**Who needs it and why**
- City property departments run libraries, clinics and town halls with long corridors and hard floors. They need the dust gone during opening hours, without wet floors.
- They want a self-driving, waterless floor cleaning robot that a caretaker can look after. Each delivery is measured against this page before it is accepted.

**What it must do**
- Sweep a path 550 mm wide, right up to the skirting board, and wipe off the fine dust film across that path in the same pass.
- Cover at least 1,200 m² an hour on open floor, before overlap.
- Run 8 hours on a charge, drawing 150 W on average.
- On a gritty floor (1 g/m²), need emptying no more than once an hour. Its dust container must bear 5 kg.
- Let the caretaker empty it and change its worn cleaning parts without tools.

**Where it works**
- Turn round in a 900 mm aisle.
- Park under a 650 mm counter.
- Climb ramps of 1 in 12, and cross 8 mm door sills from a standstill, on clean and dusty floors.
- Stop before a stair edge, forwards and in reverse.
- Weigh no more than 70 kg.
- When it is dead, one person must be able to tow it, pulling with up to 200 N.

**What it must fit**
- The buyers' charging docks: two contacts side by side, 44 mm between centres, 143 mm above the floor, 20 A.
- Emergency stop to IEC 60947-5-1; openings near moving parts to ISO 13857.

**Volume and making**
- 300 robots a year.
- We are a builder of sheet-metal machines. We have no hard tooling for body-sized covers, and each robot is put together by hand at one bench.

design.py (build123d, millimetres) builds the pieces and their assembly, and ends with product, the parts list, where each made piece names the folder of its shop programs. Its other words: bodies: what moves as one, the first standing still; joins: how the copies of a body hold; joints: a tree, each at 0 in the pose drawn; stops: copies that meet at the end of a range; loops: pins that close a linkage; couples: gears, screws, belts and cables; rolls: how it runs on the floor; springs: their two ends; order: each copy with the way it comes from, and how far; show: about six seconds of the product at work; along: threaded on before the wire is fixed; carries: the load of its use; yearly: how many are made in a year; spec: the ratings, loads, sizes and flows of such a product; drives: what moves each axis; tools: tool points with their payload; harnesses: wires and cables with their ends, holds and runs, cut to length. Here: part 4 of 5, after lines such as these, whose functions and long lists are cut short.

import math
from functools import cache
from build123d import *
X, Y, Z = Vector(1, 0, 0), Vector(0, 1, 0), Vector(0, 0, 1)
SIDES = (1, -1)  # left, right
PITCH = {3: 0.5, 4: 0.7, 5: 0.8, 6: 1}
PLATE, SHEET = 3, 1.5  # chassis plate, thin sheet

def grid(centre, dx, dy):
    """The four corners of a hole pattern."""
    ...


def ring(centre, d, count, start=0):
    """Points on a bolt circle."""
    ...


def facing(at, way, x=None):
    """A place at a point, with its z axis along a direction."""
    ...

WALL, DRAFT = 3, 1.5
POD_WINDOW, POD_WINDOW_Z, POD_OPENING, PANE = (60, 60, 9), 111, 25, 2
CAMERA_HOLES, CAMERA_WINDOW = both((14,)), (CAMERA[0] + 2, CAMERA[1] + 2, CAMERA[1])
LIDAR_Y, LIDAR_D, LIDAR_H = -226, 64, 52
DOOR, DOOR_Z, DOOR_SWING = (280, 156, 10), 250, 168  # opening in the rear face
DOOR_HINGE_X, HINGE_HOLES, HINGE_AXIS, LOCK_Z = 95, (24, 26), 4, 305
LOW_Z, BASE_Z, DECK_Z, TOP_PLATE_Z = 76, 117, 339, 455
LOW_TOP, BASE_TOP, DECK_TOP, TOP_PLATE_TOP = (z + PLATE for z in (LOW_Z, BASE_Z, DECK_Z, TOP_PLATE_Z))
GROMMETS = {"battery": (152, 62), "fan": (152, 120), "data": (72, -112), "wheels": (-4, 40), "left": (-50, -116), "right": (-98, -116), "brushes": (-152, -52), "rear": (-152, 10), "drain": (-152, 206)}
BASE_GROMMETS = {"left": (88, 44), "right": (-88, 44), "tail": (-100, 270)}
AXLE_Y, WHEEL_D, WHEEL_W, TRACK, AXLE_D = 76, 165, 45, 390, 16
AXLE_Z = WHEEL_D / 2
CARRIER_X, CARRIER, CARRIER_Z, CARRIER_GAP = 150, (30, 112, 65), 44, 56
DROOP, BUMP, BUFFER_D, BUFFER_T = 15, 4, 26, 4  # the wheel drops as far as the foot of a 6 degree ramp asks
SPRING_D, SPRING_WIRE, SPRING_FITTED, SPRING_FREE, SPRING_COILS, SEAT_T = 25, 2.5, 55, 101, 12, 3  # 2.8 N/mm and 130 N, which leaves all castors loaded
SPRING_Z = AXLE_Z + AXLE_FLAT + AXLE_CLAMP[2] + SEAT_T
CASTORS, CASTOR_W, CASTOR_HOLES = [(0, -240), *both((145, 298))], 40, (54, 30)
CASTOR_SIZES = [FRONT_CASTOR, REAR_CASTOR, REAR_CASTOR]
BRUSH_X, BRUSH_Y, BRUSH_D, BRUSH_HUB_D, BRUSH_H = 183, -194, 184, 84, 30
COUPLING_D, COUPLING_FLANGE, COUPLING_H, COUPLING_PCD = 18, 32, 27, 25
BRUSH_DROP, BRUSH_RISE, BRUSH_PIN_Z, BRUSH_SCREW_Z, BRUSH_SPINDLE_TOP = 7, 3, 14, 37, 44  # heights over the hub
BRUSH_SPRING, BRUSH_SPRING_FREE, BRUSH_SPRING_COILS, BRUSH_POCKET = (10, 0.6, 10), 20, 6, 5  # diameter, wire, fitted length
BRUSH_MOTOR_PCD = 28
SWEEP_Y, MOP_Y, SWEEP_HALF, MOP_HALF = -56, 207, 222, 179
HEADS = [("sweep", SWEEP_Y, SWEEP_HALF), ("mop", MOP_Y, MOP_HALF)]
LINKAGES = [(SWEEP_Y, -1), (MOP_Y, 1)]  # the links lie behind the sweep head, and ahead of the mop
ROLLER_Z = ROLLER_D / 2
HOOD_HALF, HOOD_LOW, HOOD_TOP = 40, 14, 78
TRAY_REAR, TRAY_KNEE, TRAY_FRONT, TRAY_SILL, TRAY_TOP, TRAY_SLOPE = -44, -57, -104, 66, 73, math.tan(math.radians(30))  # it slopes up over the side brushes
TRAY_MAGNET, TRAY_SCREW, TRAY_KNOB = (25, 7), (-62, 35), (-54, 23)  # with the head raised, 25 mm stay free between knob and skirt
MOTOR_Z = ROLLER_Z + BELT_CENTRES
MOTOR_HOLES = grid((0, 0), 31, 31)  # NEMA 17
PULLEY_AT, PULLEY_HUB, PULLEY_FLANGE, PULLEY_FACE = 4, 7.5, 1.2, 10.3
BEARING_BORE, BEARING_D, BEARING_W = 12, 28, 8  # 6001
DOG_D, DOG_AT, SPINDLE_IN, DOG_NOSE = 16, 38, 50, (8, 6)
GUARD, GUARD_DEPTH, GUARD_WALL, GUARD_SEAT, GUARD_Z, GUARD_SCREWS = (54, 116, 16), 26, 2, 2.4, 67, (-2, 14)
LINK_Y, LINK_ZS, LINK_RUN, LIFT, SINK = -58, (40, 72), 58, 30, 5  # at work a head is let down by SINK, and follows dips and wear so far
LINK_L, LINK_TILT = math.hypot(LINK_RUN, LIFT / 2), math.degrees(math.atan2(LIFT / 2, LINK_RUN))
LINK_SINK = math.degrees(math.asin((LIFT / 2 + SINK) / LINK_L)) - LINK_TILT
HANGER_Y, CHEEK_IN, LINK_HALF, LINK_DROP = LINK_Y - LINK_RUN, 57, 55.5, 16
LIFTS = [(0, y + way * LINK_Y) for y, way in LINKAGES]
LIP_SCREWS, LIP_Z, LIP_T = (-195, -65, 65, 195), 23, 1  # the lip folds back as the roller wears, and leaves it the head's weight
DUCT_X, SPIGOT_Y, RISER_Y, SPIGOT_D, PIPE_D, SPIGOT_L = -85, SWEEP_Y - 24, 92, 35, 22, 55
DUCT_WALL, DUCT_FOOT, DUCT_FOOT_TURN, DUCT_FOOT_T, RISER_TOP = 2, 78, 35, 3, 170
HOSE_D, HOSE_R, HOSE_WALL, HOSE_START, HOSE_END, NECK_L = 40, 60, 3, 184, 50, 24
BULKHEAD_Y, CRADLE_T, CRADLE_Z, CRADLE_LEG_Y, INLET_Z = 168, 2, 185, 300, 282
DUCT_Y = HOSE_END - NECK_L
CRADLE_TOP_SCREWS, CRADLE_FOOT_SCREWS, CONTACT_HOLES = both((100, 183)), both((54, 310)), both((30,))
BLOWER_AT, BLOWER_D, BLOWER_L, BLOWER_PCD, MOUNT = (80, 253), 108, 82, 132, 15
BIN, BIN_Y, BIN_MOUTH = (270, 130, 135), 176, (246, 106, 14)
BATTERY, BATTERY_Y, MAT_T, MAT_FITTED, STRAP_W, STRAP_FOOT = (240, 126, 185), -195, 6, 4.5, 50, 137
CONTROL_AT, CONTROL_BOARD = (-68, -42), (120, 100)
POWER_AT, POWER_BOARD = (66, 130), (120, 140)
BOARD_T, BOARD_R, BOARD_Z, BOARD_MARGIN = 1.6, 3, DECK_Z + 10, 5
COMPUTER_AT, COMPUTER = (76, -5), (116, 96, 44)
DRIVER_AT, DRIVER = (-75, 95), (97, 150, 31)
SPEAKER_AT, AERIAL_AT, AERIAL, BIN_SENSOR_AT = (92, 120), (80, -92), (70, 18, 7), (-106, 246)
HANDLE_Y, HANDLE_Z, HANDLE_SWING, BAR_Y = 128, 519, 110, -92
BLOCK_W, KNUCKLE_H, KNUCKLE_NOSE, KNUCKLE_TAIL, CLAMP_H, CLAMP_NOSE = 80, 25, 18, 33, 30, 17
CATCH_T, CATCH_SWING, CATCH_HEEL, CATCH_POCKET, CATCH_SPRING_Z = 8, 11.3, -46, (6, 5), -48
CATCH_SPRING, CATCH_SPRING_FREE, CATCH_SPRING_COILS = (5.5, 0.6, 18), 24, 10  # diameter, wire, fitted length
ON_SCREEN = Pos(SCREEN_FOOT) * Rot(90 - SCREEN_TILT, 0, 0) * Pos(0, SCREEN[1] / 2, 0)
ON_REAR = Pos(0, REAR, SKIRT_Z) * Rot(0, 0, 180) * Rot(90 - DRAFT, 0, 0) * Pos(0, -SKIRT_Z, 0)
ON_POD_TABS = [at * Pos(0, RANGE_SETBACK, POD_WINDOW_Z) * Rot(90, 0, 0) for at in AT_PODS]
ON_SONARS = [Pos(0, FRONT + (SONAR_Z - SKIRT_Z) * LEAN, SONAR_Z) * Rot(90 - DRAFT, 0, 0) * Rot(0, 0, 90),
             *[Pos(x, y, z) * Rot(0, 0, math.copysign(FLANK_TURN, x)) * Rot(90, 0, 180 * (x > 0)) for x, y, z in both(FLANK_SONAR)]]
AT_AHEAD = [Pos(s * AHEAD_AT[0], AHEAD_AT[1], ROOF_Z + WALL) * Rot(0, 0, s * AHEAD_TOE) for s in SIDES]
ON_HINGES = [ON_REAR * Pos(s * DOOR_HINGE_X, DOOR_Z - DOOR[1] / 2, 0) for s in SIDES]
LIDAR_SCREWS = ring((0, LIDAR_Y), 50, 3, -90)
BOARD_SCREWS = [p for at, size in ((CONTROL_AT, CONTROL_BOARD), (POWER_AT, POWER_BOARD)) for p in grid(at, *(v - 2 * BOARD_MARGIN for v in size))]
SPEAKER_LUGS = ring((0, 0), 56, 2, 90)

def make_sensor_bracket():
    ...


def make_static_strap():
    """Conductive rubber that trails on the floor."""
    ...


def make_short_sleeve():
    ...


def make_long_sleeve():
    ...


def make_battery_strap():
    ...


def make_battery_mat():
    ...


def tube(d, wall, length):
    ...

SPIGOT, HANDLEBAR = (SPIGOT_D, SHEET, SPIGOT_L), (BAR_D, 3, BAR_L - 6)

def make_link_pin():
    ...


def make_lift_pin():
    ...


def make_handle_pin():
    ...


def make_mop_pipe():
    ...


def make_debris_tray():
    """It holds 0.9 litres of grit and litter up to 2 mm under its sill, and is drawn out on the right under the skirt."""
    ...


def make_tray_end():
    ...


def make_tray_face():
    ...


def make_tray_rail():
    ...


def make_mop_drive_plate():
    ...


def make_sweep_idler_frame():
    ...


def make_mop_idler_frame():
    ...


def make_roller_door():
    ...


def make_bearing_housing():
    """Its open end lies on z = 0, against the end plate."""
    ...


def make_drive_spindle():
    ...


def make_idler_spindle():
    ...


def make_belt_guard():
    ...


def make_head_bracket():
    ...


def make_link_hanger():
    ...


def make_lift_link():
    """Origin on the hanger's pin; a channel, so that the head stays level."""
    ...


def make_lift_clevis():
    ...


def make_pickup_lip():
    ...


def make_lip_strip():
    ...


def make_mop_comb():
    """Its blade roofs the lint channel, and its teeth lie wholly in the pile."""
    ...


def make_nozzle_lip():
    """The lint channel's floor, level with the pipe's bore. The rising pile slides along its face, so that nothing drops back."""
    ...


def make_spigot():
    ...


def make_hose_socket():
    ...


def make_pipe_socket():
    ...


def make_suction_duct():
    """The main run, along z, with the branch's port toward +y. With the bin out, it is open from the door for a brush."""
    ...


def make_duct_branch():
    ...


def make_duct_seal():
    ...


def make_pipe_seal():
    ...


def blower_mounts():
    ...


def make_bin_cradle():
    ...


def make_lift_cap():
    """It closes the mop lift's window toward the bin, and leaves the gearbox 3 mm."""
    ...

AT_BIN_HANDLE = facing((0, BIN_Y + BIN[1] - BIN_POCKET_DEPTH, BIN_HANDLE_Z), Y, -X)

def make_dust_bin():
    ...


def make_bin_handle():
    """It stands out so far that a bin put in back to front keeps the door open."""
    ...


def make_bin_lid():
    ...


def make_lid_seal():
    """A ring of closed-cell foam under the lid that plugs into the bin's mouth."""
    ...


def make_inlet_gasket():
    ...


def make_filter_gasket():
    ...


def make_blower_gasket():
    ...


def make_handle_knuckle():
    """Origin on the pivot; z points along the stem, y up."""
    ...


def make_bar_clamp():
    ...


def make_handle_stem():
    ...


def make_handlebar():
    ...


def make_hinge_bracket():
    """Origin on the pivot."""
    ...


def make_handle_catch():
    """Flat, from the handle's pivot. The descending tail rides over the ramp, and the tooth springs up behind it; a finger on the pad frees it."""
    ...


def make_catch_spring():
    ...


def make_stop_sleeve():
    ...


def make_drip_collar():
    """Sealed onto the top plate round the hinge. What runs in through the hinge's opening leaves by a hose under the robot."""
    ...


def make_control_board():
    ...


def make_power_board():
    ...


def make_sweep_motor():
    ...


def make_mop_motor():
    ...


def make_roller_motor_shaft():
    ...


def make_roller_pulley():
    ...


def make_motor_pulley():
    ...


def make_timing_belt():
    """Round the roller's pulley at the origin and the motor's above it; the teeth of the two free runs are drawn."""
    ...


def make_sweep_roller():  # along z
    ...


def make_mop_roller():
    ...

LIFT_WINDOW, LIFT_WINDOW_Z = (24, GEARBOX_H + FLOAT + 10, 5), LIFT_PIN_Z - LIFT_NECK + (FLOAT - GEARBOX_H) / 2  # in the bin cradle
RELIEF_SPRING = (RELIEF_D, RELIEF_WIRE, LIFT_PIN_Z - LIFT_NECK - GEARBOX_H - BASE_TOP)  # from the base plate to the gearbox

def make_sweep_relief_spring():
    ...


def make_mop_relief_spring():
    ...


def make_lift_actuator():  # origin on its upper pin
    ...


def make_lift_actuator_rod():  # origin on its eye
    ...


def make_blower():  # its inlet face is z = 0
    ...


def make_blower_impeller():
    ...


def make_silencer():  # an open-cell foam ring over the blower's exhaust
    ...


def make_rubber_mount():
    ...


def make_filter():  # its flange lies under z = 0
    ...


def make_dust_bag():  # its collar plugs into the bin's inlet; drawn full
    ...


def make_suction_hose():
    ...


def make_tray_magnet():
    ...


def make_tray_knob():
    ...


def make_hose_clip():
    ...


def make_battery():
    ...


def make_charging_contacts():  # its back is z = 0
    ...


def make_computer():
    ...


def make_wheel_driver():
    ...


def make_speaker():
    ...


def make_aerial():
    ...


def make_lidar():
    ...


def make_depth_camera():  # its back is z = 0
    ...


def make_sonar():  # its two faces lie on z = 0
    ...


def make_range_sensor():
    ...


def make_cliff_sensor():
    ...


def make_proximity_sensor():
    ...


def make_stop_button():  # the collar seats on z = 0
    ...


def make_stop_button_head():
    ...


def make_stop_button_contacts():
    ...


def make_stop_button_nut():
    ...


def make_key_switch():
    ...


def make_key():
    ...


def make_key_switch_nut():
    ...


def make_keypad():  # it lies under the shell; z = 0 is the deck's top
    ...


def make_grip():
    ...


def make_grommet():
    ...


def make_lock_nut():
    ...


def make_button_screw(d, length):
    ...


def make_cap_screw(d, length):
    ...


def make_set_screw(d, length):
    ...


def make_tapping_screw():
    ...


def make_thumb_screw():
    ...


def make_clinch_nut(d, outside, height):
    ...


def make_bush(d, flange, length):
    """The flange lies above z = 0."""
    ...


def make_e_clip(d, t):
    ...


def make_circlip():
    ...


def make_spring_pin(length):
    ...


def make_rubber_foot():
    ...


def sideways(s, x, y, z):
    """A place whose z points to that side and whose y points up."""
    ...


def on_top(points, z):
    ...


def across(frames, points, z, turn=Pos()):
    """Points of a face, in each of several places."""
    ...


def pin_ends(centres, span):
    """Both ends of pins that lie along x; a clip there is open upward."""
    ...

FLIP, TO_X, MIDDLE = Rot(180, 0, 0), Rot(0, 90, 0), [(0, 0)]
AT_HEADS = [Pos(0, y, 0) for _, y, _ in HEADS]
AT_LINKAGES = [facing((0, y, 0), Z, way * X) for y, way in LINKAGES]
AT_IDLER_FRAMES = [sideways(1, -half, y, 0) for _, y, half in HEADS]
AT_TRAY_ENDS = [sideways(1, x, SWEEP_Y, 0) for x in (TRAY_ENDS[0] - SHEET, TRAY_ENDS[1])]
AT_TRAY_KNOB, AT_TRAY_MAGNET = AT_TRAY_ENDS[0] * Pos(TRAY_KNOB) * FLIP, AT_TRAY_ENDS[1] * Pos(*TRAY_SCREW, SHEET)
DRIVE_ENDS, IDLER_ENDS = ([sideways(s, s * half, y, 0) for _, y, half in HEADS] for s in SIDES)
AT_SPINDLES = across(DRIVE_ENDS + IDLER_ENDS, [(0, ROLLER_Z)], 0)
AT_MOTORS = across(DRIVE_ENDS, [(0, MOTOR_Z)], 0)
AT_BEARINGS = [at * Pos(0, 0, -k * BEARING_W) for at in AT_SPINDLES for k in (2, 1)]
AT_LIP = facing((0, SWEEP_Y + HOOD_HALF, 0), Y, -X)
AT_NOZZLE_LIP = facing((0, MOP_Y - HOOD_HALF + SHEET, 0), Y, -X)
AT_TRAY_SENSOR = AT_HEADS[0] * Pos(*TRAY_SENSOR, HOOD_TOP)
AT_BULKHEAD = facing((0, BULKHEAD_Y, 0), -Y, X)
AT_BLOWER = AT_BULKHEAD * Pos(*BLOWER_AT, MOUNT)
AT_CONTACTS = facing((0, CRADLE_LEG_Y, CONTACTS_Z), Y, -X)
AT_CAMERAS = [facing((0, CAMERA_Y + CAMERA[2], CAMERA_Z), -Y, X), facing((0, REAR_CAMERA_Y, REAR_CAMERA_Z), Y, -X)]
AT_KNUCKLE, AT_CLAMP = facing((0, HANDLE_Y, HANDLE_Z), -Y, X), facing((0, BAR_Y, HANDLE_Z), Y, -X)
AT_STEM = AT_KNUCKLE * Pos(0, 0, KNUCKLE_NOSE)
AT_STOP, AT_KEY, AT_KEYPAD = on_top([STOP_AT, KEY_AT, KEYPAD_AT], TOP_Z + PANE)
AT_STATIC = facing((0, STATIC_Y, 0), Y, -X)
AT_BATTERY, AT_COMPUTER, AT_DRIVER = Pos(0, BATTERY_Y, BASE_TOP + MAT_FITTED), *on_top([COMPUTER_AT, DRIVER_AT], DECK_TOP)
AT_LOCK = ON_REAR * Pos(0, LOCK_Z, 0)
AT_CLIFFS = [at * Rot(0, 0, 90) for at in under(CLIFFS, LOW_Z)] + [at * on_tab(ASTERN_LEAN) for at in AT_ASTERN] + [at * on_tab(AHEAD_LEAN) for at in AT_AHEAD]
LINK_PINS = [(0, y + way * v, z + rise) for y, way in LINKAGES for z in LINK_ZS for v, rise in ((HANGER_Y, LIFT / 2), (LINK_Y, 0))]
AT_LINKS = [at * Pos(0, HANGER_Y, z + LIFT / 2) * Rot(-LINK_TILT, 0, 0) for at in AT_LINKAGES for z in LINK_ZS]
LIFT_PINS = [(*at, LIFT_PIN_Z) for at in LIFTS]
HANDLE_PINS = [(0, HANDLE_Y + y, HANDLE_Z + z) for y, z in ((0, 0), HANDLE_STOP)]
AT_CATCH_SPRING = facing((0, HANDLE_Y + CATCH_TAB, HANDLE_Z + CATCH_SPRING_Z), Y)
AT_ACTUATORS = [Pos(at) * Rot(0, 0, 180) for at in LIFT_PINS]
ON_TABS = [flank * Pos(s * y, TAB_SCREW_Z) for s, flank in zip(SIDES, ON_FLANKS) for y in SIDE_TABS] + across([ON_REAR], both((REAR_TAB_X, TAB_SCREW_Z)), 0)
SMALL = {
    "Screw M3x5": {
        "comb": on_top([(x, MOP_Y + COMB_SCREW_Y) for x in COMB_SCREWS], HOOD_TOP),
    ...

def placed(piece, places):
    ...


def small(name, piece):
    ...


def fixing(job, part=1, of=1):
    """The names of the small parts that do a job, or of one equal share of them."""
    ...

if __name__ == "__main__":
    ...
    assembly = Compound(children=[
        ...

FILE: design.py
        DRIVE_ENDS[1] * make_mop_drive_plate(),  # Mop drive plate-1
        AT_IDLER_FRAMES[0] * make_sweep_idler_frame(),  # Sweep idler frame-1
        AT_IDLER_FRAMES[1] * make_mop_idler_frame(),  # Mop idler frame-1
        *placed(make_roller_door(), IDLER_ENDS),  # Roller door

        *placed(make_head_bracket(), AT_LINKAGES),  # Head bracket
        Pos(DUCT_X, SPIGOT_Y, HOOD_TOP) * make_spigot(),  # Spigot-1
        Pos(DUCT_X, 0, 0) * make_mop_pipe(),  # Mop pipe-1
        AT_HEADS[0] * make_tray_rail(),  # Tray rail-1
        AT_HEADS[0] * make_debris_tray(),  # Debris tray-1
        AT_TRAY_ENDS[0] * make_tray_face(),  # Tray face-1
        AT_TRAY_ENDS[1] * make_tray_end(),  # Tray end-1
        AT_TRAY_KNOB * make_tray_knob(),  # Tray knob-1
        AT_TRAY_MAGNET * make_tray_magnet(),  # Tray magnet-1
        *placed(make_bearing_housing(), AT_SPINDLES),  # Bearing housing
        *placed(tube(BEARING_D, 5.4, BEARING_W), AT_BEARINGS),  # Bearing outer ring
        *placed(tube(17.1, 2.55, BEARING_W), AT_BEARINGS),  # Bearing inner ring
        *placed(make_drive_spindle(), AT_SPINDLES[:2]),  # Drive spindle
        *placed(make_idler_spindle(), AT_SPINDLES[2:]),  # Idler spindle
        *placed(make_circlip(), AT_SPINDLES),  # Circlip
        *placed(make_spring_pin(24), across(AT_SPINDLES, [(-12, 0)], -DOG_AT, TO_X)),  # Driving pin
        sideways(1, 0, SWEEP_Y, ROLLER_Z) * make_sweep_roller(),  # Sweep roller-1
        sideways(1, 0, MOP_Y, ROLLER_Z) * make_mop_roller(),  # Mop roller-1
        AT_MOTORS[0] * make_sweep_motor(),  # Sweep motor-1
        AT_MOTORS[0] * make_roller_motor_shaft(),  # Sweep motor shaft-1
        AT_MOTORS[1] * make_mop_motor(),  # Mop motor-1
        AT_MOTORS[1] * make_roller_motor_shaft(),  # Mop motor shaft-1
        *placed(make_roller_pulley(), across(AT_SPINDLES[:2], [(0, 0)], PULLEY_AT)),  # Roller pulley
        *placed(make_motor_pulley(), across(AT_MOTORS, [(0, 0)], PULLEY_AT)),  # Motor pulley
        *placed(make_timing_belt(), across(AT_SPINDLES[:2], [(0, 0)], PULLEY_AT + PULLEY_HUB + PULLEY_FLANGE + PULLEY_FACE / 2)),  # Timing belt
        *placed(make_belt_guard(), across(DRIVE_ENDS, [(0, GUARD_Z)], PLATE)),  # Belt guard
        AT_LIP * make_pickup_lip(),  # Pickup lip-1
        AT_LIP * Pos(0, 0, LIP_T) * make_lip_strip(),  # Lip strip-1
        AT_HEADS[1] * make_mop_comb(),  # Mop comb-1
        AT_NOZZLE_LIP * make_nozzle_lip(),  # Nozzle lip-1
        *placed(make_link_hanger(), across(AT_LINKAGES, [(0, HANGER_Y)], 0)),  # Link hanger
        *placed(make_lift_link(), AT_LINKS),  # Lift link
        *placed(make_link_pin(), [Pos(at) * TO_X for at in LINK_PINS]),  # Link pin
        *placed(make_lift_clevis(), map(Pos, LIFT_PINS)),  # Lift clevis
        *placed(make_lift_pin(), [Pos(at) * TO_X for at in LIFT_PINS]),  # Lift pin
        *placed(make_lift_actuator(), AT_ACTUATORS),  # Lift actuator
        *placed(make_lift_actuator_rod(), map(Pos, LINK_PINS[3::4])),  # Lift actuator rod
        Pos(*LIFTS[0], BASE_TOP) * make_sweep_relief_spring(),  # Sweep relief spring-1
        Pos(*LIFTS[1], BASE_TOP) * make_mop_relief_spring(),  # Mop relief spring-1
        Pos(DUCT_X, SPIGOT_Y, BASE_TOP) * Rot(0, 0, DUCT_FOOT_TURN) * make_hose_socket(),  # Hose socket-1
        Pos(DUCT_X, RISER_Y, BASE_TOP) * Rot(0, 0, DUCT_FOOT_TURN) * make_pipe_socket(),  # Pipe socket-1
        Pos(DUCT_X, RISER_Y, 0) * make_duct_branch(),  # Duct branch-1
        facing((DUCT_X, DUCT_Y, INLET_Z), Y, X) * make_suction_duct(),  # Suction duct-1
        Pos(DUCT_X, SPIGOT_Y, BASE_TOP) * make_duct_seal(),  # Duct seal-1
        Pos(DUCT_X, RISER_Y, BASE_TOP) * make_pipe_seal(),  # Pipe seal-1
        Pos(DUCT_X, 0, 0) * make_suction_hose(),  # Suction hose-1
        *placed(make_hose_clip(), [Pos(DUCT_X, SPIGOT_Y, HOSE_START + 12), facing((DUCT_X, HOSE_END - 12, INLET_Z), Y, -Z)]),  # Hose clip
        make_bin_cradle(),  # Bin cradle-1
        AT_BULKHEAD * Pos(0, LIFT_WINDOW_Z, -CRADLE_T) * FLIP * make_lift_cap(),  # Lift cap-1
        make_dust_bin(),  # Dust bin-1
        AT_BIN_HANDLE * make_bin_handle(),  # Bin handle-1
        make_dust_bag(),  # Dust bag-1
        Pos(0, BIN_Y + BIN[1] / 2, CRADLE_Z + BIN[2]) * make_bin_lid(),  # Bin lid-1
        Pos(0, BIN_Y + BIN[1] / 2, CRADLE_Z + BIN[2]) * FLIP * make_lid_seal(),  # Lid seal-1
        facing((BLOWER_AT[0], BIN_Y, BLOWER_AT[1]), Y) * make_filter(),  # Filter-1
        AT_BULKHEAD * Pos(DUCT_X, INLET_Z, -CRADLE_T) * FLIP * make_inlet_gasket(),  # Inlet gasket-1
        AT_BULKHEAD * Pos(*BLOWER_AT, -CRADLE_T) * FLIP * make_filter_gasket(),  # Filter gasket-1
        AT_BULKHEAD * Pos(BLOWER_AT) * make_blower_gasket(),  # Blower gasket-1
        *placed(make_rubber_mount(), across([AT_BULKHEAD], blower_mounts(), 0)),  # Rubber mount
        AT_BLOWER * make_blower(),  # Blower-1
        AT_BLOWER * make_blower_impeller(),  # Blower impeller-1
        AT_BLOWER * Pos(0, 0, 44) * make_silencer(),  # Silencer-1
        Pos(0, 0, BASE_TOP) * make_battery_mat(),  # Battery mat-1
        AT_BATTERY * make_battery(),  # Battery-1
        Pos(0, BATTERY_Y, BASE_TOP) * make_battery_strap(),  # Battery strap-1
        AT_CONTACTS * make_charging_contacts(),  # Charging contacts-1
        Pos(*CONTROL_AT, BOARD_Z) * make_control_board(),  # Control board-1
        Pos(*POWER_AT, BOARD_Z) * make_power_board(),  # Power board-1
        *placed(tube(4.2, 0.6, BOARD_Z - DECK_Z), on_top(BOARD_SCREWS, DECK_Z)),  # Board standoff
        AT_COMPUTER * make_computer(),  # Computer-1
        AT_DRIVER * make_wheel_driver(),  # Wheel driver-1
        Pos(*SPEAKER_AT, BASE_TOP) * make_speaker(),  # Speaker-1
        *placed(make_grommet(), on_top(GROMMETS.values(), DECK_Z) + on_top(BASE_GROMMETS.values(), BASE_Z)),  # Grommet
        Pos(0, LIDAR_Y, DECK_TOP) * make_lidar(),  # Lidar-1
        *placed(make_depth_camera(), AT_CAMERAS),  # Depth camera
        *placed(make_sonar(), ON_SONARS),  # Sonar
        *placed(make_range_sensor(), ON_POD_TABS),  # Range sensor
        *placed(make_cliff_sensor(), AT_CLIFFS),  # Cliff sensor
        *placed(make_sensor_bracket(), AT_AHEAD),  # Sensor bracket
        AT_BULKHEAD * Pos(BIN_SENSOR_AT) * make_proximity_sensor(),  # Bin sensor-1
        AT_TRAY_SENSOR * make_proximity_sensor(),  # Tray sensor-1
        Pos(*AERIAL_AT, TOP_PLATE_TOP) * make_aerial(),  # Aerial-1
        AT_STATIC * make_static_strap(),  # Static strap-1
        AT_STOP * make_stop_button(),  # Emergency stop button-1
        AT_STOP * make_stop_button_head(),  # Emergency stop head-1
        AT_STOP * make_stop_button_contacts(),  # Emergency stop contacts-1
        AT_STOP * Pos(0, 0, -WALL - PANE) * FLIP * make_stop_button_nut(),  # Emergency stop nut-1
        AT_KEY * make_key_switch(),  # Key switch-1
        AT_KEY * make_key(),  # Key-1
        AT_KEY * Pos(0, 0, -WALL - PANE) * FLIP * make_key_switch_nut(),  # Key switch nut-1
        AT_KEYPAD * make_keypad(),  # Keypad-1
        Pos(HANDLE_PINS[0]) * make_hinge_bracket(),  # Hinge bracket-1
        *placed(make_handle_pin(), [Pos(at) * TO_X for at in HANDLE_PINS]),  # Handle pin
        sideways(1, -CATCH_T / 2, HANDLE_Y, HANDLE_Z) * make_handle_catch(),  # Handle catch-1
        AT_CATCH_SPRING * make_catch_spring(),  # Catch spring-1
        *placed(make_stop_sleeve(), pin_ends(HANDLE_PINS[1:], CATCH_T + 0.4)),  # Stop sleeve
        Pos(0, 0, TOP_PLATE_TOP) * make_drip_collar(),  # Drip collar-1
        AT_KNUCKLE * make_handle_knuckle(),  # Handle knuckle-1
        AT_STEM * make_handle_stem(),  # Handle stem-1
        AT_CLAMP * make_bar_clamp(),  # Bar clamp-1
        sideways(1, -HANDLEBAR[2] / 2, BAR_Y, HANDLE_Z) * make_handlebar(),  # Handlebar-1
        *placed(make_grip(), pin_ends([(0, BAR_Y, HANDLE_Z)], BLOCK_W)),  # Grip
        Pos(0, BAR_Y, HANDLE_Z - CLAMP_H / 2) * make_rubber_foot(),  # Handle buffer-1
        *small("Screw M3x5", make_button_screw(3, 5)),  # Screw M3x5
        *small("Screw M3x6", make_button_screw(3, 6)),  # Screw M3x6
        *small("Screw M3x8", make_button_screw(3, 8)),  # Screw M3x8
        *small("Screw M4x8", make_button_screw(4, 8)),  # Screw M4x8
        *small("Screw M4x10", make_button_screw(4, 10)),  # Screw M4x10
        *small("Screw M4x12", make_button_screw(4, 12)),  # Screw M4x12
        *small("Screw M4x16", make_button_screw(4, 16)),  # Screw M4x16
        *small("Short sleeve", make_short_sleeve()),  # Short sleeve
        *small("Long sleeve", make_long_sleeve()),  # Long sleeve
        *small("Screw M5x10", make_button_screw(5, 10)),  # Screw M5x10
        *small("Screw M6x12", make_button_screw(6, 12)),  # Screw M6x12
        *small("Screw M6x20", make_button_screw(6, 20)),  # Screw M6x20
        *small("Brush screw", make_cap_screw(3, 10)),  # Brush screw
        *small("Axle clamp screw", make_cap_screw(6, 25)),  # Axle clamp screw
        *small("Set screw M4x5", make_set_screw(4, 5)),  # Set screw M4x5
        *small("Set screw M5x6", make_set_screw(5, 6)),  # Set screw M5x6
        *small("Screen screw", make_tapping_screw()),  # Screen screw
        *small("Thumb screw", make_thumb_screw()),  # Thumb screw
        *small("Clinch nut M3", make_clinch_nut(3, 6.3, 1.5)),  # Clinch nut M3
        *small("Clinch nut M4", make_clinch_nut(4, 7.9, 2)),  # Clinch nut M4
        *small("Clinch nut M5", make_clinch_nut(5, 8.7, 2)),  # Clinch nut M5
        *small("Nut M4", make_lock_nut()),  # Nut M4
        *small("Bush 8", make_bush(8, 15, 5.5)),  # Bush 8
        *small("Bush 10", make_bush(10, 18, 10)),  # Bush 10
        *small("E-clip 6", make_e_clip(6, 0.7)),  # E-clip 6
        *small("E-clip 8", make_e_clip(8, 1)),  # E-clip 8
    ])


# ======== Pieces

STEEL, ALLOY, SHEET_ALLOY, STAINLESS, BRIGHT = "mild steel S235", "aluminium 6061-T6", "aluminium 5052-H32", "stainless steel 304", "stainless steel 303"
MADE = [
    (STEEL, "zinc steel", "Base plate, Side rail, Nose plate, Tail plate, Top plate, Wheel bracket, Spring bridge, Link hanger, Lift link, Lift clevis, Hinge bracket, Battery strap, Sensor bracket, Mop comb, Nozzle lip, Axle clamp, Handle catch"),
    (STEEL, "black paint", "Sweep hood, Mop hood, Sweep drive plate, Mop drive plate, Sweep idler frame, Mop idler frame, Roller door, Head bracket, Spigot, Mop pipe, Tray rail, Bin cradle, Lift cap, Suction duct, Duct branch"),
    (SHEET_ALLOY, "aluminium", "Middle deck, Debris tray, Tray face, Tray end, Bin handle"),
    (SHEET_ALLOY, "white paint", "Service door"),
    (SHEET_ALLOY, "black paint", "Screen back"),
    (ALLOY, "aluminium", "Spacer, Lower post, Upper post, Deck post, Pillar, Short sleeve, Castor block, Wheel carrier, Bearing housing, Brush coupling, Handle knuckle, Handle stem, Handlebar"),
    (ALLOY, "black anodised aluminium", "Bar clamp, Long sleeve"),
    (BRIGHT, "stainless steel", "Link pin, Lift pin, Drive spindle, Idler spindle, Brush spindle"),
    ("alloy steel 42CrMo4", "zinc steel", "Handle pin"),
    ("hardened shaft steel", "ground steel", "Guide rod"),
    (STAINLESS, "stainless steel", "Lip strip"),
    ("spring steel", "blackened steel", "Wheel spring, Catch spring, Brush spring, Sweep relief spring, Mop relief spring"),
    ("ABS", "white plastic", "Front shell, Rear shell, Slot roof, Upper shell, Screen housing"),
    ("ABS", "black plastic", "Waist liner, Belt guard, Hose socket, Pipe socket, Drip collar"),
    ("acrylic", "#8f807b plastic", "Front deck panel, Rear deck panel"),
    ("acrylic", "black plastic", "Pod window"),
    ("acrylic", "clear", "Bin lid"),
    ("acetal (POM)", "white plastic", "Stop sleeve, Spring seat"),
    ("HDPE", "dark grey plastic", "Dust bin"),
    ("rubber EPDM", "black rubber", "Stop buffer, Pickup lip, Static strap"),
    ("foam", "dark grey foam", "Door pad, Inlet gasket, Filter gasket, Blower gasket, Lid seal, Battery mat, Silencer"),  # closed-cell EPDM, pads and gaskets in the soft grade ASTM D1056 2A0; the silencer is open-cell
    ("felt", "grey felt", "Duct seal, Pipe seal"),
    ("FR4", "green plastic", "Control board, Power board"),
]


def threads(d, points, start, end, male=False, pitch=None):
    return [{"male": male, "d": d, "pitch": pitch or PITCH[d], "from": [x, y, start], "to": [x, y, end]} for x, y in points]


def hub_thread(d, inner, outer):
    return [{"male": False, "d": d, "pitch": PITCH[d], "from": [inner, 0, PULLEY_HUB / 2], "to": [outer, 0, PULLEY_HUB / 2]}]


def unit(name, material, finish, grams, tapped_holes=None, **more):
    return {"bought": name, "material": material, "finish": finish, "grams": grams, **({"threads": tapped_holes} if tapped_holes else {}), **more}


HUB_MOTOR = "brushless hub motor wheel 165 x 45, 24 V 150 W, direct drive, 6.5 N m, 13 N m peak, Hall sensors, 1024-line encoder and spring-applied holding brake with hand release and release microswitch"
CASTOR = "swivel castor, twin polyurethane wheels 50 x 40, top plate 66 x 44, 60 kg"
LARGE_CASTOR = "swivel castor, twin polyurethane wheels 75 x 40, top plate 66 x 44, 102 high, 75 kg"
BRUSH_MOTOR = "side brush gear motor 36 mm, planetary 27:1, 24 V 1 A, 200 rpm, 0.6 N m, sealed, with leads"
SWEEP_MOTOR = "brushless motor 42 mm, 24 V 75 W, 3000 rpm, 0.2 N m, with Hall encoder and built-in driver"
MOP_MOTOR = "brushless planetary gear motor 42 mm, 24 V 75 W, 3.7:1, 1000 rpm, 0.6 N m, with Hall encoder and built-in driver"
ACTUATOR = "electric linear actuator 24 V, 250 N, 10 mm/s, stroke 35, self-locking, with end switches and potentiometer"
BLOWER = "brushless vacuum motor with its fan, 24 V 200 W peak, 18000 rpm, 0.07 N m, 8 kPa, with Hall encoder and soft-start driver"
STOP_BUTTON = "emergency stop button 22 mm with yellow collar, tall 30 mm head, twist release, 2 NC"
KEY_SWITCH = "panel key switch 19 mm, 2 positions, maintained, 1 NO, 5 A"
HINGE, LOCK = "torque hinge 40 x 40, 0.5 N m, for M4", "quarter-turn cam latch 16 mm with wing knob"
PIECES = {
    **{name: {"folder": name.lower().replace(" ", "_"), "material": material, "finish": finish} for material, finish, names in MADE for name in names.split(", ")},
    "Hub motor stator": unit(HUB_MOTOR, "steel", "steel", 1800),
    "Brake release": unit(HUB_MOTOR, "steel", "red paint", 35),
    "Release switch": unit(HUB_MOTOR, "PA6", "black plastic", 1),
    "Hub motor wheel": unit(HUB_MOTOR, "aluminium", "black rubber", 1600),  # a solid rubber tyre on the rotor
    "Castor plate": unit(CASTOR, "steel", "zinc steel", 110),
    "Castor fork": unit(CASTOR, "steel", "black paint", 120),
    "Castor wheel": unit(CASTOR, "PA6", "#e8853c plastic", 40),  # a polyurethane tread on a nylon core
    "Front castor plate": unit(LARGE_CASTOR, "steel", "zinc steel", 110),
    "Front castor fork": unit(LARGE_CASTOR, "steel", "black paint", 140),
    "Front castor wheel": unit(LARGE_CASTOR, "PA6", "#e8853c plastic", 85),  # a polyurethane tread on a nylon core
    "Brush motor": unit(BRUSH_MOTOR, "steel", "steel", 367, threads(3, ring((0, 0), BRUSH_MOTOR_PCD, 4), 0, -7)),
    "Brush motor shaft": unit(BRUSH_MOTOR, "steel", "steel", 11),
    "Side brush": unit("side broom 184 mm, nylon bristles on a hub with three M3 inserts", "PA6", "black plastic", 160, threads(3, ring((0, 0), COUPLING_PCD, 3, 30), BRUSH_H, BRUSH_H - 8)),
    "Sweep roller": unit("roller brush 70 x 386, nylon bristles in four vee rows", "PA6", "#a8402c plastic", 420),
    "Mop roller": unit("microfibre roller 70 x 300 on a polypropylene core", "fabric", "#6f9fc8 plastic", 330),
    "Sweep motor": unit(SWEEP_MOTOR, "steel", "black paint", 790, threads(3, MOTOR_HOLES, 0, -7)),
    "Sweep motor shaft": unit(SWEEP_MOTOR, "steel", "steel", 7),
    "Mop motor": unit(MOP_MOTOR, "steel", "black paint", 1020, threads(3, MOTOR_HOLES, 0, -7)),
    "Mop motor shaft": unit(MOP_MOTOR, "steel", "steel", 7),
    "Roller pulley": unit("timing pulley HTD 3M, 40 teeth, 9 mm belt, bore 10", "aluminium 6061", "aluminium", 46, hub_thread(5, 5, 14)),
    "Motor pulley": unit("timing pulley HTD 3M, 20 teeth, 9 mm belt, bore 6", "aluminium 6061", "aluminium", 11, hub_thread(4, 3, 7)),
    "Timing belt": unit("timing belt HTD 3M, 3 mm pitch, 9 wide, endless, 225 long, 75 teeth", "rubber", "black rubber", 4.4, flexible=True),
    "Lift actuator": unit(ACTUATOR, "aluminium", "aluminium", 520),
    "Lift actuator rod": unit(ACTUATOR, "stainless steel", "stainless steel", 110),
    "Blower": unit(BLOWER, "aluminium", "aluminium", 850),
    "Blower impeller": unit(BLOWER, "aluminium", "aluminium", 50),
    "Rubber mount": unit("rubber buffer mount 15 x 15 M4, two tapped holes", "rubber NR", "black rubber", 7, threads(4, MIDDLE, 0, 6.5) + threads(4, MIDDLE, MOUNT, MOUNT - 6.5)),
    "Filter": unit("pleated filter cartridge H13, 76 x 100, with a flange", "PP", "white plastic", 110),
    "Dust bag": unit("fleece dust bag 1.7 l, class M, with a 40 mm plug collar and closing flap", "fabric", "white plastic", 30),
    "Tray magnet": unit("ferrite pot magnet 25 x 7, M4 through, 36 N", "steel", "zinc steel", 18, threads(4, MIDDLE, 0, TRAY_MAGNET[1])),
    "Tray knob": unit("ball knob with brass insert DIN 319 E16, M4, black", "bakelite", "black plastic", 4, threads(4, MIDDLE, 0, 7.2)),
    "Ball bush": unit("linear ball bush 12 x 21 x 57, long, 657 N", "bearing steel", "ground steel", 80),
    "Bush circlip": unit("bore circlip DIN 472 21 x 1, groove 22 x 1.1", "spring steel", "blackened steel", 1, flexible=True),
    "Suction hose": unit("polyurethane suction hose 40 x 46", "TPU", "grey plastic", 95),
    "Hose clip": unit("worm-drive hose clip 32-50, 9 wide", "stainless steel", "stainless steel", 20, flexible=True),
    "Battery": unit("LiFePO4 battery pack 25.6 V 50 Ah, 1280 Wh, with BMS protection, thermistor, 35 A fuse and a separate charge port with a 25 A fuse", "ABS", "#27508f plastic", 12000),
    "Charging contacts": unit("docking contact block, 2 poles, nickel-plated copper, 30 A", "PA6", "black plastic", 110, threads(4, [(x, 0) for x, in CONTACT_HOLES], 0, 8)),
    "Computer": unit("fanless navigation computer 12 V 15 W, with Wi-Fi and 4G", "aluminium", "dark grey paint", 650, threads(4, grid((0, 0), COMPUTER[0] - 30, COMPUTER[1] - 30), 0, 7)),
    "Wheel driver": unit("two-channel hub servo driver 24 V, 2 x 15 A, CAN", "aluminium", "black paint", 430, threads(4, grid((0, 0), DRIVER[0] - 30, DRIVER[1] - 30), 0, 7)),
    "Speaker": unit("loudspeaker 42 mm, 8 ohm, 2 W, two tapped lugs", "steel", "black paint", 45, threads(3, SPEAKER_LUGS, 0, 7)),
    "Lidar": unit("2D lidar scanner 25 m, 12 V 3 W, Ethernet", "PC", "black plastic", 190, threads(3, [(x, y - LIDAR_Y) for x, y in LIDAR_SCREWS], 0, 7)),
    "Depth camera": unit("depth camera 78 x 22, USB 5 V 2 W", "aluminium", "black plastic", 70, threads(3, [(x, 0) for x, in CAMERA_HOLES], 0, 7)),
    "Sonar": unit("ultrasonic sensor with two sealed 19 mm transducers, 5 V", "ABS", "white plastic", 18),
    "Range sensor": unit("infrared time-of-flight range sensor 5 V, pulse-width output", "ABS", "black plastic", 6),
    "Cliff sensor": unit("infrared time-of-flight cliff sensor 5 V, 1.3 m, 18 degree cone, 100 Hz, pulse-width output", "ABS", "black plastic", 6),
    "Bin sensor": unit("infrared proximity sensor 5 V", "ABS", "black plastic", 6),
    "Tray sensor": unit("infrared time-of-flight level sensor 5 V, pulse-width output", "ABS", "black plastic", 6),
    "Aerial": unit("self-adhesive Wi-Fi and 4G antenna with a coaxial lead", "ABS", "black plastic", 14),
    "Display": unit("touch display 8.9 inch, USB-C 5 V 4 W", "glass", "#b4c4e6 plastic", 290),
    "Keypad": unit("keypad strip with five 12 mm steel keys, self-adhesive", "stainless steel", "stainless steel", 60),
    "Emergency stop button": unit(STOP_BUTTON, "PA6", "#d8a828 plastic", 14, threads(22, MIDDLE, -15, -0.5, True, 1.5)),
    "Emergency stop head": unit(STOP_BUTTON, "PA6", "red plastic", 9),
    "Emergency stop contacts": unit(STOP_BUTTON, "PA6", "grey plastic", 28),
    "Emergency stop nut": unit(STOP_BUTTON, "PA6", "grey plastic", 4, threads(22, MIDDLE, 0, 6, False, 1.5)),
    "Key switch": unit(KEY_SWITCH, "zinc", "chrome", 38, threads(18.8, MIDDLE, -18, -0.5, True, 1)),
    "Key": unit(KEY_SWITCH, "brass", "black plastic", 6),
    "Key switch nut": unit(KEY_SWITCH, "brass", "chrome", 4, threads(18.8, MIDDLE, 0, 3, False, 1)),
    "Door hinge": unit(HINGE, "zinc", "chrome", 20),
    "Door hinge leaf": unit(HINGE, "zinc", "chrome", 16),
    "Door lock": unit(LOCK, "zinc", "chrome", 9, threads(16, MIDDLE, -6, -0.5, True, 1)),
    "Door lock cam": unit(LOCK, "zinc", "chrome", 12),
    "Door lock tongue": unit(LOCK, "steel", "zinc steel", 9),
    "Door lock nut": unit(LOCK, "steel", "zinc steel", 2, threads(16, MIDDLE, 0, 2.5, False, 1)),
    "Grip": unit("handlebar grip 22 x 175, closed end", "rubber", "black rubber", 48),
    "Grommet": unit("rubber grommet for a 35 mm hole, 35 x 28, 3 mm panel", "rubber", "black rubber", 5),
    "Thumb screw": unit("flat knurled thumb screw DIN 653 M4 x 10, head 16 x 3.5", "steel", "zinc steel", 6.4, threads(4, MIDDLE, 0, -10, True)),
    "Driving pin": unit("slotted spring pin ISO 8752 4 x 24", "spring steel", "blackened steel", 1.5),
    "Brush pin": unit("slotted spring pin ISO 8752 4 x 18", "spring steel", "zinc steel", 1.1),
    "Circlip": unit("shaft circlip DIN 471 12 x 1, groove 11.5 x 1.1", "spring steel", "blackened steel", 0.6, flexible=True),
    "Bush 8": unit("flanged plain bush 8 x 10 x 5.5, flange 15, plastic", "PA6", "dark grey plastic", 0.4),
    "Bush 10": unit("flanged plain bush 10 x 12 x 10, flange 18, plastic", "PA6", "dark grey plastic", 0.7),
    **{name: {"bought": name.replace("Screw", "ISO7380")} for name in SMALL if name.startswith("Screw")},
    **{name: {"bought": name.replace("Set screw", "ISO4026")} for name in SMALL if name.startswith("Set screw")},
    **{name: {"bought": code} for name, code in {
        "Brush screw": "ISO4762 M3x10", "Axle clamp screw": "ISO4762 M6x25", "Screen screw": "TAPPING 2.9x9.5", "Clinch nut M3": "CLINCH M3", "Clinch nut M4": "CLINCH M4", "Clinch nut M5": "CLINCH M5",
        "Nut M4": "ISO10511 M4", "Board standoff": "STANDOFF M3x10", "E-clip 6": "DIN6799 6", "E-clip 8": "DIN6799 8",
        "Bearing outer ring": "BEARING 6001", "Bearing inner ring": "BEARING 6001", "Handle buffer": "FOOT 10x3"}.items()},
}


# ======== Bodies, joints and drives


def each(names, *numbers):
    """The copies of those numbers, of one piece or of several."""
    return [f"{name}-{k}" for name in names.split(", ") for k in numbers or (1,)]


BODIES, JOINTS, DRIVES, LOOPS, COUPLES, STOPS, JOINS, WHEELS, SPRINGS = {"frame": ["Base plate-1"]}, [], [], [], [], [], [], [], []


def joint(name, on, copies, at, axis, kind="hinge", **more):
    """A body and the joint that carries it, both of one name."""
    BODIES[name] = copies
    JOINTS.append({"name": name, "type": kind, "on": on, "moves": name, "at": list(at), "axis": list(axis), **more})


def drive(name, by, rated, peak, speed, **more):
    DRIVES.append({"joint": name, "by": by, "rated": rated, "peak": peak, "speed": speed, **more})


def join(how, first, others):
    JOINS.extend([first, other, how] for other in others)


def spring(copy, first, second, start, run):
    SPRINGS.append({"copy": copy, "from": [first, list(start)], "to": [second, list(Vector(start) + run)]})


RPM = 6  # degrees a second
for n, (side, s) in enumerate(zip(("left", "right"), SIDES), 1):
    bushes = each("Ball bush, Bush circlip", 2 * n - 1, 2 * n) + each("Bush circlip", 2 * n + 3, 2 * n + 4)
    joint(f"{side} suspension", "frame", [*each("Wheel carrier, Hub motor stator, Release switch, Axle clamp, Spring seat", n), *bushes, *fixing("axle clamps", n, 2)],
          (s * CARRIER_X, AXLE_Y, AXLE_Z), Z, "slide", range=[-DROOP, BUMP])  # the wheel drops where the floor falls away
    STOPS += [{"joint": f"{side} suspension", "at": at, "between": [f"Wheel carrier-{n}", f"Stop buffer-{k}"]} for at, k in ((-DROOP, 2 * n), (BUMP, 2 * n + 4))]
    joint(f"{side} brake release", f"{side} suspension", each("Brake release", n), (s * (TRACK + WHEEL_W) / 2, AXLE_Y, AXLE_Z), s * X, range=[0, 90], holds_by=each("Hub motor stator, Brake release", n))
    joint(f"{side} wheel", f"{side} suspension", each("Hub motor wheel", n), (s * TRACK / 2, AXLE_Y, AXLE_Z), X)
    drive(f"{side} wheel", each("Hub motor stator, Hub motor wheel", n), 6.5, 13, 93 * RPM, brake=True)
    WHEELS.append([f"{side} wheel", f"Hub motor wheel-{n}"])
    joint(f"{side} brush", "frame", [*each("Brush motor shaft, Brush spindle, Brush pin", n), *fixing("couplings", n, 2)], (s * BRUSH_X, BRUSH_Y, LOW_TOP), -s * Z)
    joint(f"{side} brush float", f"{side} brush", [*each("Brush coupling, Side brush", n), *fixing("brushes", n, 2)], (s * BRUSH_X, BRUSH_Y, BRUSH_H + BRUSH_PIN_Z), Z, "slide",
          range=[-BRUSH_DROP, BRUSH_RISE])  # the brush sinks as it wears, or where the floor falls away
    STOPS += [{"joint": f"{side} brush float", "at": at, "between": each(f"Brush coupling, {other}", n)} for at, other in ((-BRUSH_DROP, "Brush pin"), (BRUSH_RISE, "Brush spindle"))]
    spring(f"Brush spring-{n}", f"{side} brush float", f"{side} brush", (s * BRUSH_X, BRUSH_Y, BRUSH_H - BRUSH_POCKET), Z * BRUSH_SPRING[2])
    spring(f"Wheel spring-{n}", f"{side} suspension", "frame", (s * CARRIER_X, AXLE_Y, SPRING_Z), Z * SPRING_FITTED)
    join("press", f"Brush spindle-{n}", each("Brush pin", n))
    drive(f"{side} brush", each("Brush motor, Brush motor shaft", n), 0.6, 1.2, 200 * RPM)
    join("press", f"Wheel bracket-{n}", fixing("wheel bracket nuts", n, 2))
    join("glue", f"Wheel bracket-{n}", each("Stop buffer", 2 * n - 1, 2 * n))
    join("glue", "Base plate-1", each("Stop buffer", 2 * n + 3, 2 * n + 4))

CASTOR_UNITS = [("front castor", "Front castor", 1), ("left castor", "Castor", 1), ("right castor", "Castor", 2)]
for (name, kind, n), (x, y), (d, trail, height) in zip(CASTOR_UNITS, CASTORS, CASTOR_SIZES):
    joint(f"{name} swivel", "frame", each(f"{kind} fork", n), (x, y, height - 12), Z)
    joint(f"{name} wheel", f"{name} swivel", each(f"{kind} wheel", 2 * n - 1, 2 * n), (x, y + trail, d / 2), X)  # each twin turns by itself
    WHEELS.append([f"{name} wheel", *BODIES[f"{name} wheel"]])

WELDED = {"sweep": each("Sweep drive plate, Sweep idler frame, Head bracket, Spigot"), "mop": [*each("Mop drive plate, Mop idler frame, Mop pipe"), "Head bracket-2"]}
HEAD_FITTINGS = {"sweep": [*each("Tray rail, Pickup lip, Lip strip, Tray sensor"), *fixing("lip"), *fixing("lip nuts"), *fixing("tray sensor"), *fixing("tray sensor nuts")],
                 "mop": [*each("Mop comb, Nozzle lip"), *fixing("comb"), *fixing("comb nuts"), *fixing("nozzle lip")]}

for n, ((head, y, half), torque, rpm) in enumerate(zip(HEADS, (0.38, 1.1), (1500, 500)), 1):
    hood_copy, motor, shaft, roller = (f"{head.title()} {part}-1" for part in ("hood", "motor", "motor shaft", "roller"))
    pins, swing, axis = LINK_PINS[4 * n - 4:4 * n], 2 * LINK_TILT, LINKAGES[n - 1][1] * X
    bearings = (2 * n - 1, 2 * n, 2 * n + 3, 2 * n + 4)
    for k, level, at in ((2 * n - 1, "lower", pins[0]), (2 * n, "upper", pins[2])):
        joint(f"{head} {level} link", "frame", [f"Lift link-{k}", *fixing("link bushes", k, 4)], at, axis, range=[-LINK_SINK, swing])
        join("press", f"Lift link-{k}", fixing("link bushes", k, 4))
    joint(f"{head} head", f"{head} upper link",
          [hood_copy, motor, *WELDED[head], *each("Roller door, Belt guard, Timing belt", n), *each("Bearing housing", n, n + 2),
           *each("Bearing outer ring", *bearings), *each("Link pin", 4 * n - 2, 4 * n), *fixing("link clips", 4 * n - 2, 8), *fixing("link clips", 4 * n, 8),
           *fixing("housings", n, 4), *fixing("housings", n + 2, 4), *fixing("roller motors", n, 2), *fixing("guards", n, 2), *fixing("roller doors", n, 2), *fixing("idler nuts", n, 2), *HEAD_FITTINGS[head]],
          pins[3], axis, range=[-swing, LINK_SINK])
    join("rests", f"Lift pin-{n}", each("Lift clevis", n))  # the head's weight keeps it at the foot of the slots
    joint(f"{head} actuator", "frame", each("Lift actuator", n), LIFT_PINS[n - 1], axis, range=[-0.5, 0.6])
    spring(f"{head.title()} relief spring-1", "frame", f"{head} actuator", (*LIFTS[n - 1], BASE_TOP), Z * RELIEF_SPRING[2])
    # On a level floor the last 5 mm bend the bristles or raise the pin in its slots, so that the head floats 5 mm down and 10 mm up. That slide is no joint here
    joint(f"{head} lift", f"{head} actuator", each("Lift actuator rod", n), (0, y + LINK_Y, BASE_TOP + 50), Z, "slide", range=[-SINK, LIFT])
    drive(f"{head} lift", each("Lift actuator, Lift actuator rod", n), 250, 300, 10, brake=True)
    LOOPS += [{"between": [f"{head} lower link", f"{head} head"], "at": pins[1], "axis": list(X)}, {"between": [f"{head} lift", f"{head} head"], "at": pins[3], "axis": list(X)}]
    joint(f"{head} roller", f"{head} head",
          [roller, *each("Drive spindle, Idler spindle, Roller pulley", n), *each("Circlip, Driving pin", n, n + 2), *each("Bearing inner ring", *bearings), *fixing("roller pulleys", n, 2)],
          (0, y, ROLLER_Z), X)
    joint(f"{head} motor", f"{head} head", [shaft, f"Motor pulley-{n}", *fixing("motor pulleys", n, 2)], (half, y, MOTOR_Z), X)
    COUPLES.append({"follows": f"{head} motor", "drive": f"{head} roller", "between": each("Motor pulley, Roller pulley", n), "belt": f"Timing belt-{n}"})
    drive(f"{head} roller", [motor, shaft], torque, 2 * torque, rpm * RPM)
    join("weld", hood_copy, WELDED[head])  # TIG stitches; spigot and pipe all round
    join("press", f"{head.title()} idler frame-1", fixing("idler nuts", n, 2))
    join("press", f"Lift clevis-{n}", fixing("clevis nuts", n, 2))
    join("press", f"Link hanger-{n}", fixing("hanger nuts", n, 2))
    for k, spindle_copy in ((n, f"Drive spindle-{n}"), (n + 2, f"Idler spindle-{n}")):
        join("press", spindle_copy, [*each("Bearing inner ring", 2 * k - 1, 2 * k), f"Driving pin-{k}"])

REAR_WAY, SCREEN_WAY = Plane(ON_REAR).z_dir, Plane(ON_SCREEN).z_dir
joint("blower", "frame", ["Blower impeller-1"], (AT_BLOWER * Pos(0, 0, 43)).position, Y)
drive("blower", each("Blower, Blower impeller"), 0.07, 0.1, 18000 * RPM)
joint("handle", "frame", [*each("Handle knuckle, Handle stem, Bar clamp, Handlebar, Handle buffer"), *each("Grip", 1, 2), *fixing("handle bushes"), *fixing("stem root"), *fixing("stem end"), *fixing("bar")],
      HANDLE_PINS[0], -X, range=[0, HANDLE_SWING], after={"handle catch": CATCH_SWING})  # raised, its tail is locked between the sleeves and the catch
joint("handle catch", "frame", ["Handle catch-1"], HANDLE_PINS[1], -X, range=[0, CATCH_SWING])
spring("Catch spring-1", "frame", "handle catch", AT_CATCH_SPRING.position, Y * CATCH_SPRING[2])
STOPS += [{"joint": "handle", "at": 0, "between": each("Handle buffer, Upper shell")}, {"joint": "handle", "at": HANDLE_SWING, "between": each("Handle knuckle, Stop sleeve")},
          *[{"joint": "handle catch", "at": at, "between": each("Handle catch, Hinge bracket")} for at in (0, CATCH_SWING)]]
joint("tray", "sweep head", [*each("Debris tray, Tray face, Tray end, Tray knob, Tray magnet"), *fixing("tray")], (0, SWEEP_Y + TRAY_KNEE, HOOD_LOW + SHEET), -X, "slide",
      range=[0, 2 * SWEEP_HALF + 20], comes_out=True)  # its magnet keeps it against the drive plate
joint("door", "frame", [*each("Service door, Door lock, Door lock nut"), *each("Door hinge leaf, Door pad", 1, 2), *fixing("door"), *fixing("door nuts")],
      (ON_HINGES[0] * Pos(0, 0, HINGE_AXIS)).position, -X, range=[0, DOOR_SWING], after={"door latch": 90}, holds_by=each("Door hinge, Door hinge leaf"))
joint("door latch", "door", each("Door lock cam, Door lock tongue"), AT_LOCK.position, REAR_WAY, range=[0, 90], holds_by=each("Door lock, Door lock cam"))
joint("bin", "frame", [*each("Dust bin, Bin lid, Lid seal, Filter, Dust bag, Bin handle"), *fixing("bin handle"), *fixing("bin nuts")],
      (0, BIN_Y, CRADLE_Z), Y, "slide", range=[0, 170], comes_out=True, after={"door latch": 90, "door": DOOR_SWING})
joint("stop button", "frame", ["Emergency stop head-1"], AT_STOP.position, -Z, "slide", range=[0, 5], holds_by=each("Emergency stop button, Emergency stop head"))
joint("key", "frame", ["Key-1"], AT_KEY.position, -Z, range=[0, 90], holds_by=each("Key switch, Key"))

join("press", "Base plate-1", fixing("base nuts") + fixing("side rail nuts") + fixing("small base nuts") + fixing("tab nuts"))
join("press", "Tail plate-1", fixing("castor nuts") + fixing("static nut"))
join("press", "Hinge bracket-1", fixing("handle nuts"))
join("press", "Middle deck-1", [*fixing("deck nuts"), *each("Board standoff", *range(1, 9))])
join("press", "Bin cradle-1", fixing("cradle nuts") + fixing("sensor nuts"))
join("press", "Sweep hood-1", fixing("lip nuts") + fixing("tray sensor nuts"))
join("press", "Mop comb-1", fixing("comb nuts"))
join("press", "Screen back-1", fixing("screen nuts"))
join("press", "Handle knuckle-1", fixing("handle bushes"))
join("press", "Handlebar-1", each("Grip", 1, 2))
join("press", "Dust bin-1", each("Lid seal, Filter, Dust bag"))  # lid, filter and bag pull out by hand once the bin is out
join("weld", "Debris tray-1", each("Tray face, Tray end"))  # TIG, dressed flush
join("weld", "Tray rail-1", each("Sweep drive plate, Sweep idler frame"))
join("weld", "Suction duct-1", ["Duct branch-1"])  # TIG, all round
join("weld", "Bin cradle-1", ["Lift cap-1"])  # TIG stitches
join("glue", "Pipe socket-1", ["Duct branch-1"])  # polyurethane sealant
join("clamp", "Suction hose-1", each("Hose clip", 1, 2))
join("press", "Suction hose-1", each("Suction duct, Hose socket"))  # pushed on, and squeezed there by its clips
join("glue", "Front shell-1", [*each("Pod window", 1, 2), *each("Sonar", 1, 2, 3)])  # acrylic foam tape; silicone round the sonars
join("glue", "Upper shell-1", each("Front deck panel, Rear deck panel, Keypad"))
join("glue", "Screen housing-1", ["Display-1"])  # foam tape, drawn without its 0.5 mm
join("glue", "Bin cradle-1", each("Inlet gasket, Filter gasket, Blower gasket"))
join("glue", "Base plate-1", each("Duct seal, Pipe seal, Battery mat"))
join("glue", "Service door-1", each("Door pad", 1, 2))
join("glue", "Bin lid-1", ["Lid seal-1"])
join("glue", "Blower-1", ["Silencer-1"])
join("glue", "Top plate-1", each("Aerial, Drip collar"))  # the collar with polyurethane sealant, which also beds the hinge bracket
join("glue", "Bar clamp-1", ["Handle buffer-1"])
join("glue", "Deck post-1", ["Stop buffer-9"])


# ======== Order of assembly. Screws that end in plain metal threads take medium thread lock; near ABS and acrylic, a nylon patch


def put(copies, way=None, travel=30, **more):
    copies = [copies] if isinstance(copies, str) else copies
    return {"put": copies, **({"from": list(way), "travel": travel} if way is not None else {}), **more}


def group(name, way, travel, *steps):
    """Built on the bench, then fitted."""
    return [{"group": name, "steps": list(steps)}, put(f"@{name}", way, travel)]


def with_nuts(copy, way, travel, nuts, side):
    return group(f"{copy} with nuts", way, travel, put(copy), put(nuts, side, 10))


def from_both_sides(copies, travel=20):
    return [put(copies[::2], X, travel), put(copies[1::2], -X, travel)]


def spindle_unit(name, k, spindle_copy, out, way, travel):
    return group(name, way, travel, put(f"Bearing housing-{k}"), put(spindle_copy, out, 60), put(f"Driving pin-{k}", Y),
                 *[put(each("Bearing outer ring, Bearing inner ring", b), out, 50) for b in (2 * k - 1, 2 * k)], put(f"Circlip-{k}", out))


def head_steps(n, head):
    title = head.title()
    toward_links = -LINKAGES[n - 1][1] * Y
    fittings = {"sweep": [put("Spigot-1", Z), put("Tray rail-1", -Z), put(fixing("lip nuts"), -Y, 10), put("Pickup lip-1", Y), put("Lip strip-1", Y), put(fixing("lip"), Y),
                          put(fixing("tray sensor nuts"), -Z, 10), put("Tray sensor-1", Z), put(fixing("tray sensor"), Z)],
                "mop": [put("Mop pipe-1", -Y), *group("comb", -Z, 80, put("Mop comb-1"), put(fixing("comb nuts"), -Z)), put(fixing("comb"), Z),
                        put("Nozzle lip-1", -Z, 40), put(fixing("nozzle lip"), -Y)]}
    links = [step for k in (2 * n, 2 * n - 1) for step in group(f"link {k}", toward_links, 40, put(f"Lift link-{k}"), *from_both_sides(fixing("link bushes", k, 4)))]
    return [
        *group(f"{head} head", -Z, 140,
               put(f"{title} hood-1"), put(f"{title} drive plate-1", X), *with_nuts(f"{title} idler frame-1", -X, 30, fixing("idler nuts", n, 2), X),
               put(f"Head bracket-{n}", toward_links, 50), *fittings[head],
               *spindle_unit(f"{head} drive spindle", n, f"Drive spindle-{n}", X, -X, 40), put(fixing("housings", n, 4), X),
               put(each(f"{title} motor, {title} motor shaft"), -X), put(fixing("roller motors", n, 2), X),
               # The belt goes on together with its two flanged pulleys
               put(each("Roller pulley, Motor pulley", n), X), put(fixing("roller pulleys", n, 2) + fixing("motor pulleys", n, 2), Y),
               put(f"Timing belt-{n}", in_place="wound"), put(f"Belt guard-{n}", X, 40), put(fixing("guards", n, 2), X, 40),
               put(f"{title} roller-1", -X, 440),
               *group(f"{head} roller door", -X, 70, put(f"Roller door-{n}"), *spindle_unit(f"{head} idler", n + 2, f"Idler spindle-{n}", -X, X, 20), put(fixing("housings", n + 2, 4), -X)),
               put(fixing("roller doors", n, 2), -X),
               *links, *with_nuts(f"Link hanger-{n}", Z, 80, fixing("hanger nuts", n, 2), -Z),
               put(each("Link pin", 4 * n - 3, 4 * n - 2, 4 * n - 1), X, 135), put(fixing("link clips", n, 2)[:6], -Z, 15)),
        put(fixing("hangers", n, 2), Z), put(f"{title} relief spring-1", Z),
        *group(f"{head} actuator", Z, 200,
               put(f"Lift clevis-{n}"), put(fixing("clevis nuts", n, 2), -Z, 50), put(each("Lift actuator, Lift actuator rod", n), -Z),
               put(f"Lift pin-{n}", X, 50), put(fixing("lift clips", n, 2), -Z, 12)),
        put(f"Link pin-{4 * n}", X, 135), put(fixing("link clips", 4 * n, 8), -Z, 15)]


def wheel_steps(n, side):
    pair = (2 * n - 1, 2 * n)
    return group(f"{side} wheel", -Z, 170,
                 put(f"Wheel bracket-{n}"), put(fixing("wheel bracket nuts", n, 2), -Z), put(each("Guide rod", *pair), Z), put(fixing("rod feet", n, 2), -Z), put(each("Stop buffer", *pair), Z, 100),
                 *group(f"{side} carrier", Z, 100,
                        put(f"Wheel carrier-{n}"), put(each("Bush circlip", *pair), -Z), put(each("Ball bush", *pair), Z, 70), put(each("Bush circlip", 2 * n + 3, 2 * n + 4), Z),
                        put(each("Hub motor stator, Hub motor wheel, Brake release, Release switch", n), Z, 50), put(f"Axle clamp-{n}", Z), put(fixing("axle clamps", n, 2), Z, 40)))


def castor_steps(k):
    _, kind, n = CASTOR_UNITS[k - 1]
    return [put([*each(f"{kind} plate, {kind} fork", n), *each(f"{kind} wheel", 2 * n - 1, 2 * n)], -Z, 50), put(fixing("castors", k, 3), -Z, 105)]


def brush_steps(n, side):
    return group(f"{side} brush", -Z, 40,
                 put(f"Side brush-{n}"), put(f"Brush coupling-{n}", Z), put(fixing("brushes", n, 2), Z, 50), put(f"Brush spring-{n}", Z, 40), put(f"Brush spindle-{n}", Z), put(f"Brush pin-{n}", X))


def cliff_steps(n):
    way = Plane(AT_CLIFFS[n - 1]).z_dir
    return [put(f"Cliff sensor-{n}", way), put(fixing("cliff sensors", n, len(AT_CLIFFS)), way)]


ORDER = [
    put("Base plate-1"), put(fixing("base nuts") + fixing("side rail nuts") + fixing("small base nuts"), -Z), *[put(nut, -Plane(at).z_dir, 10) for nut, at in zip(fixing("tab nuts"), ON_TABS)],
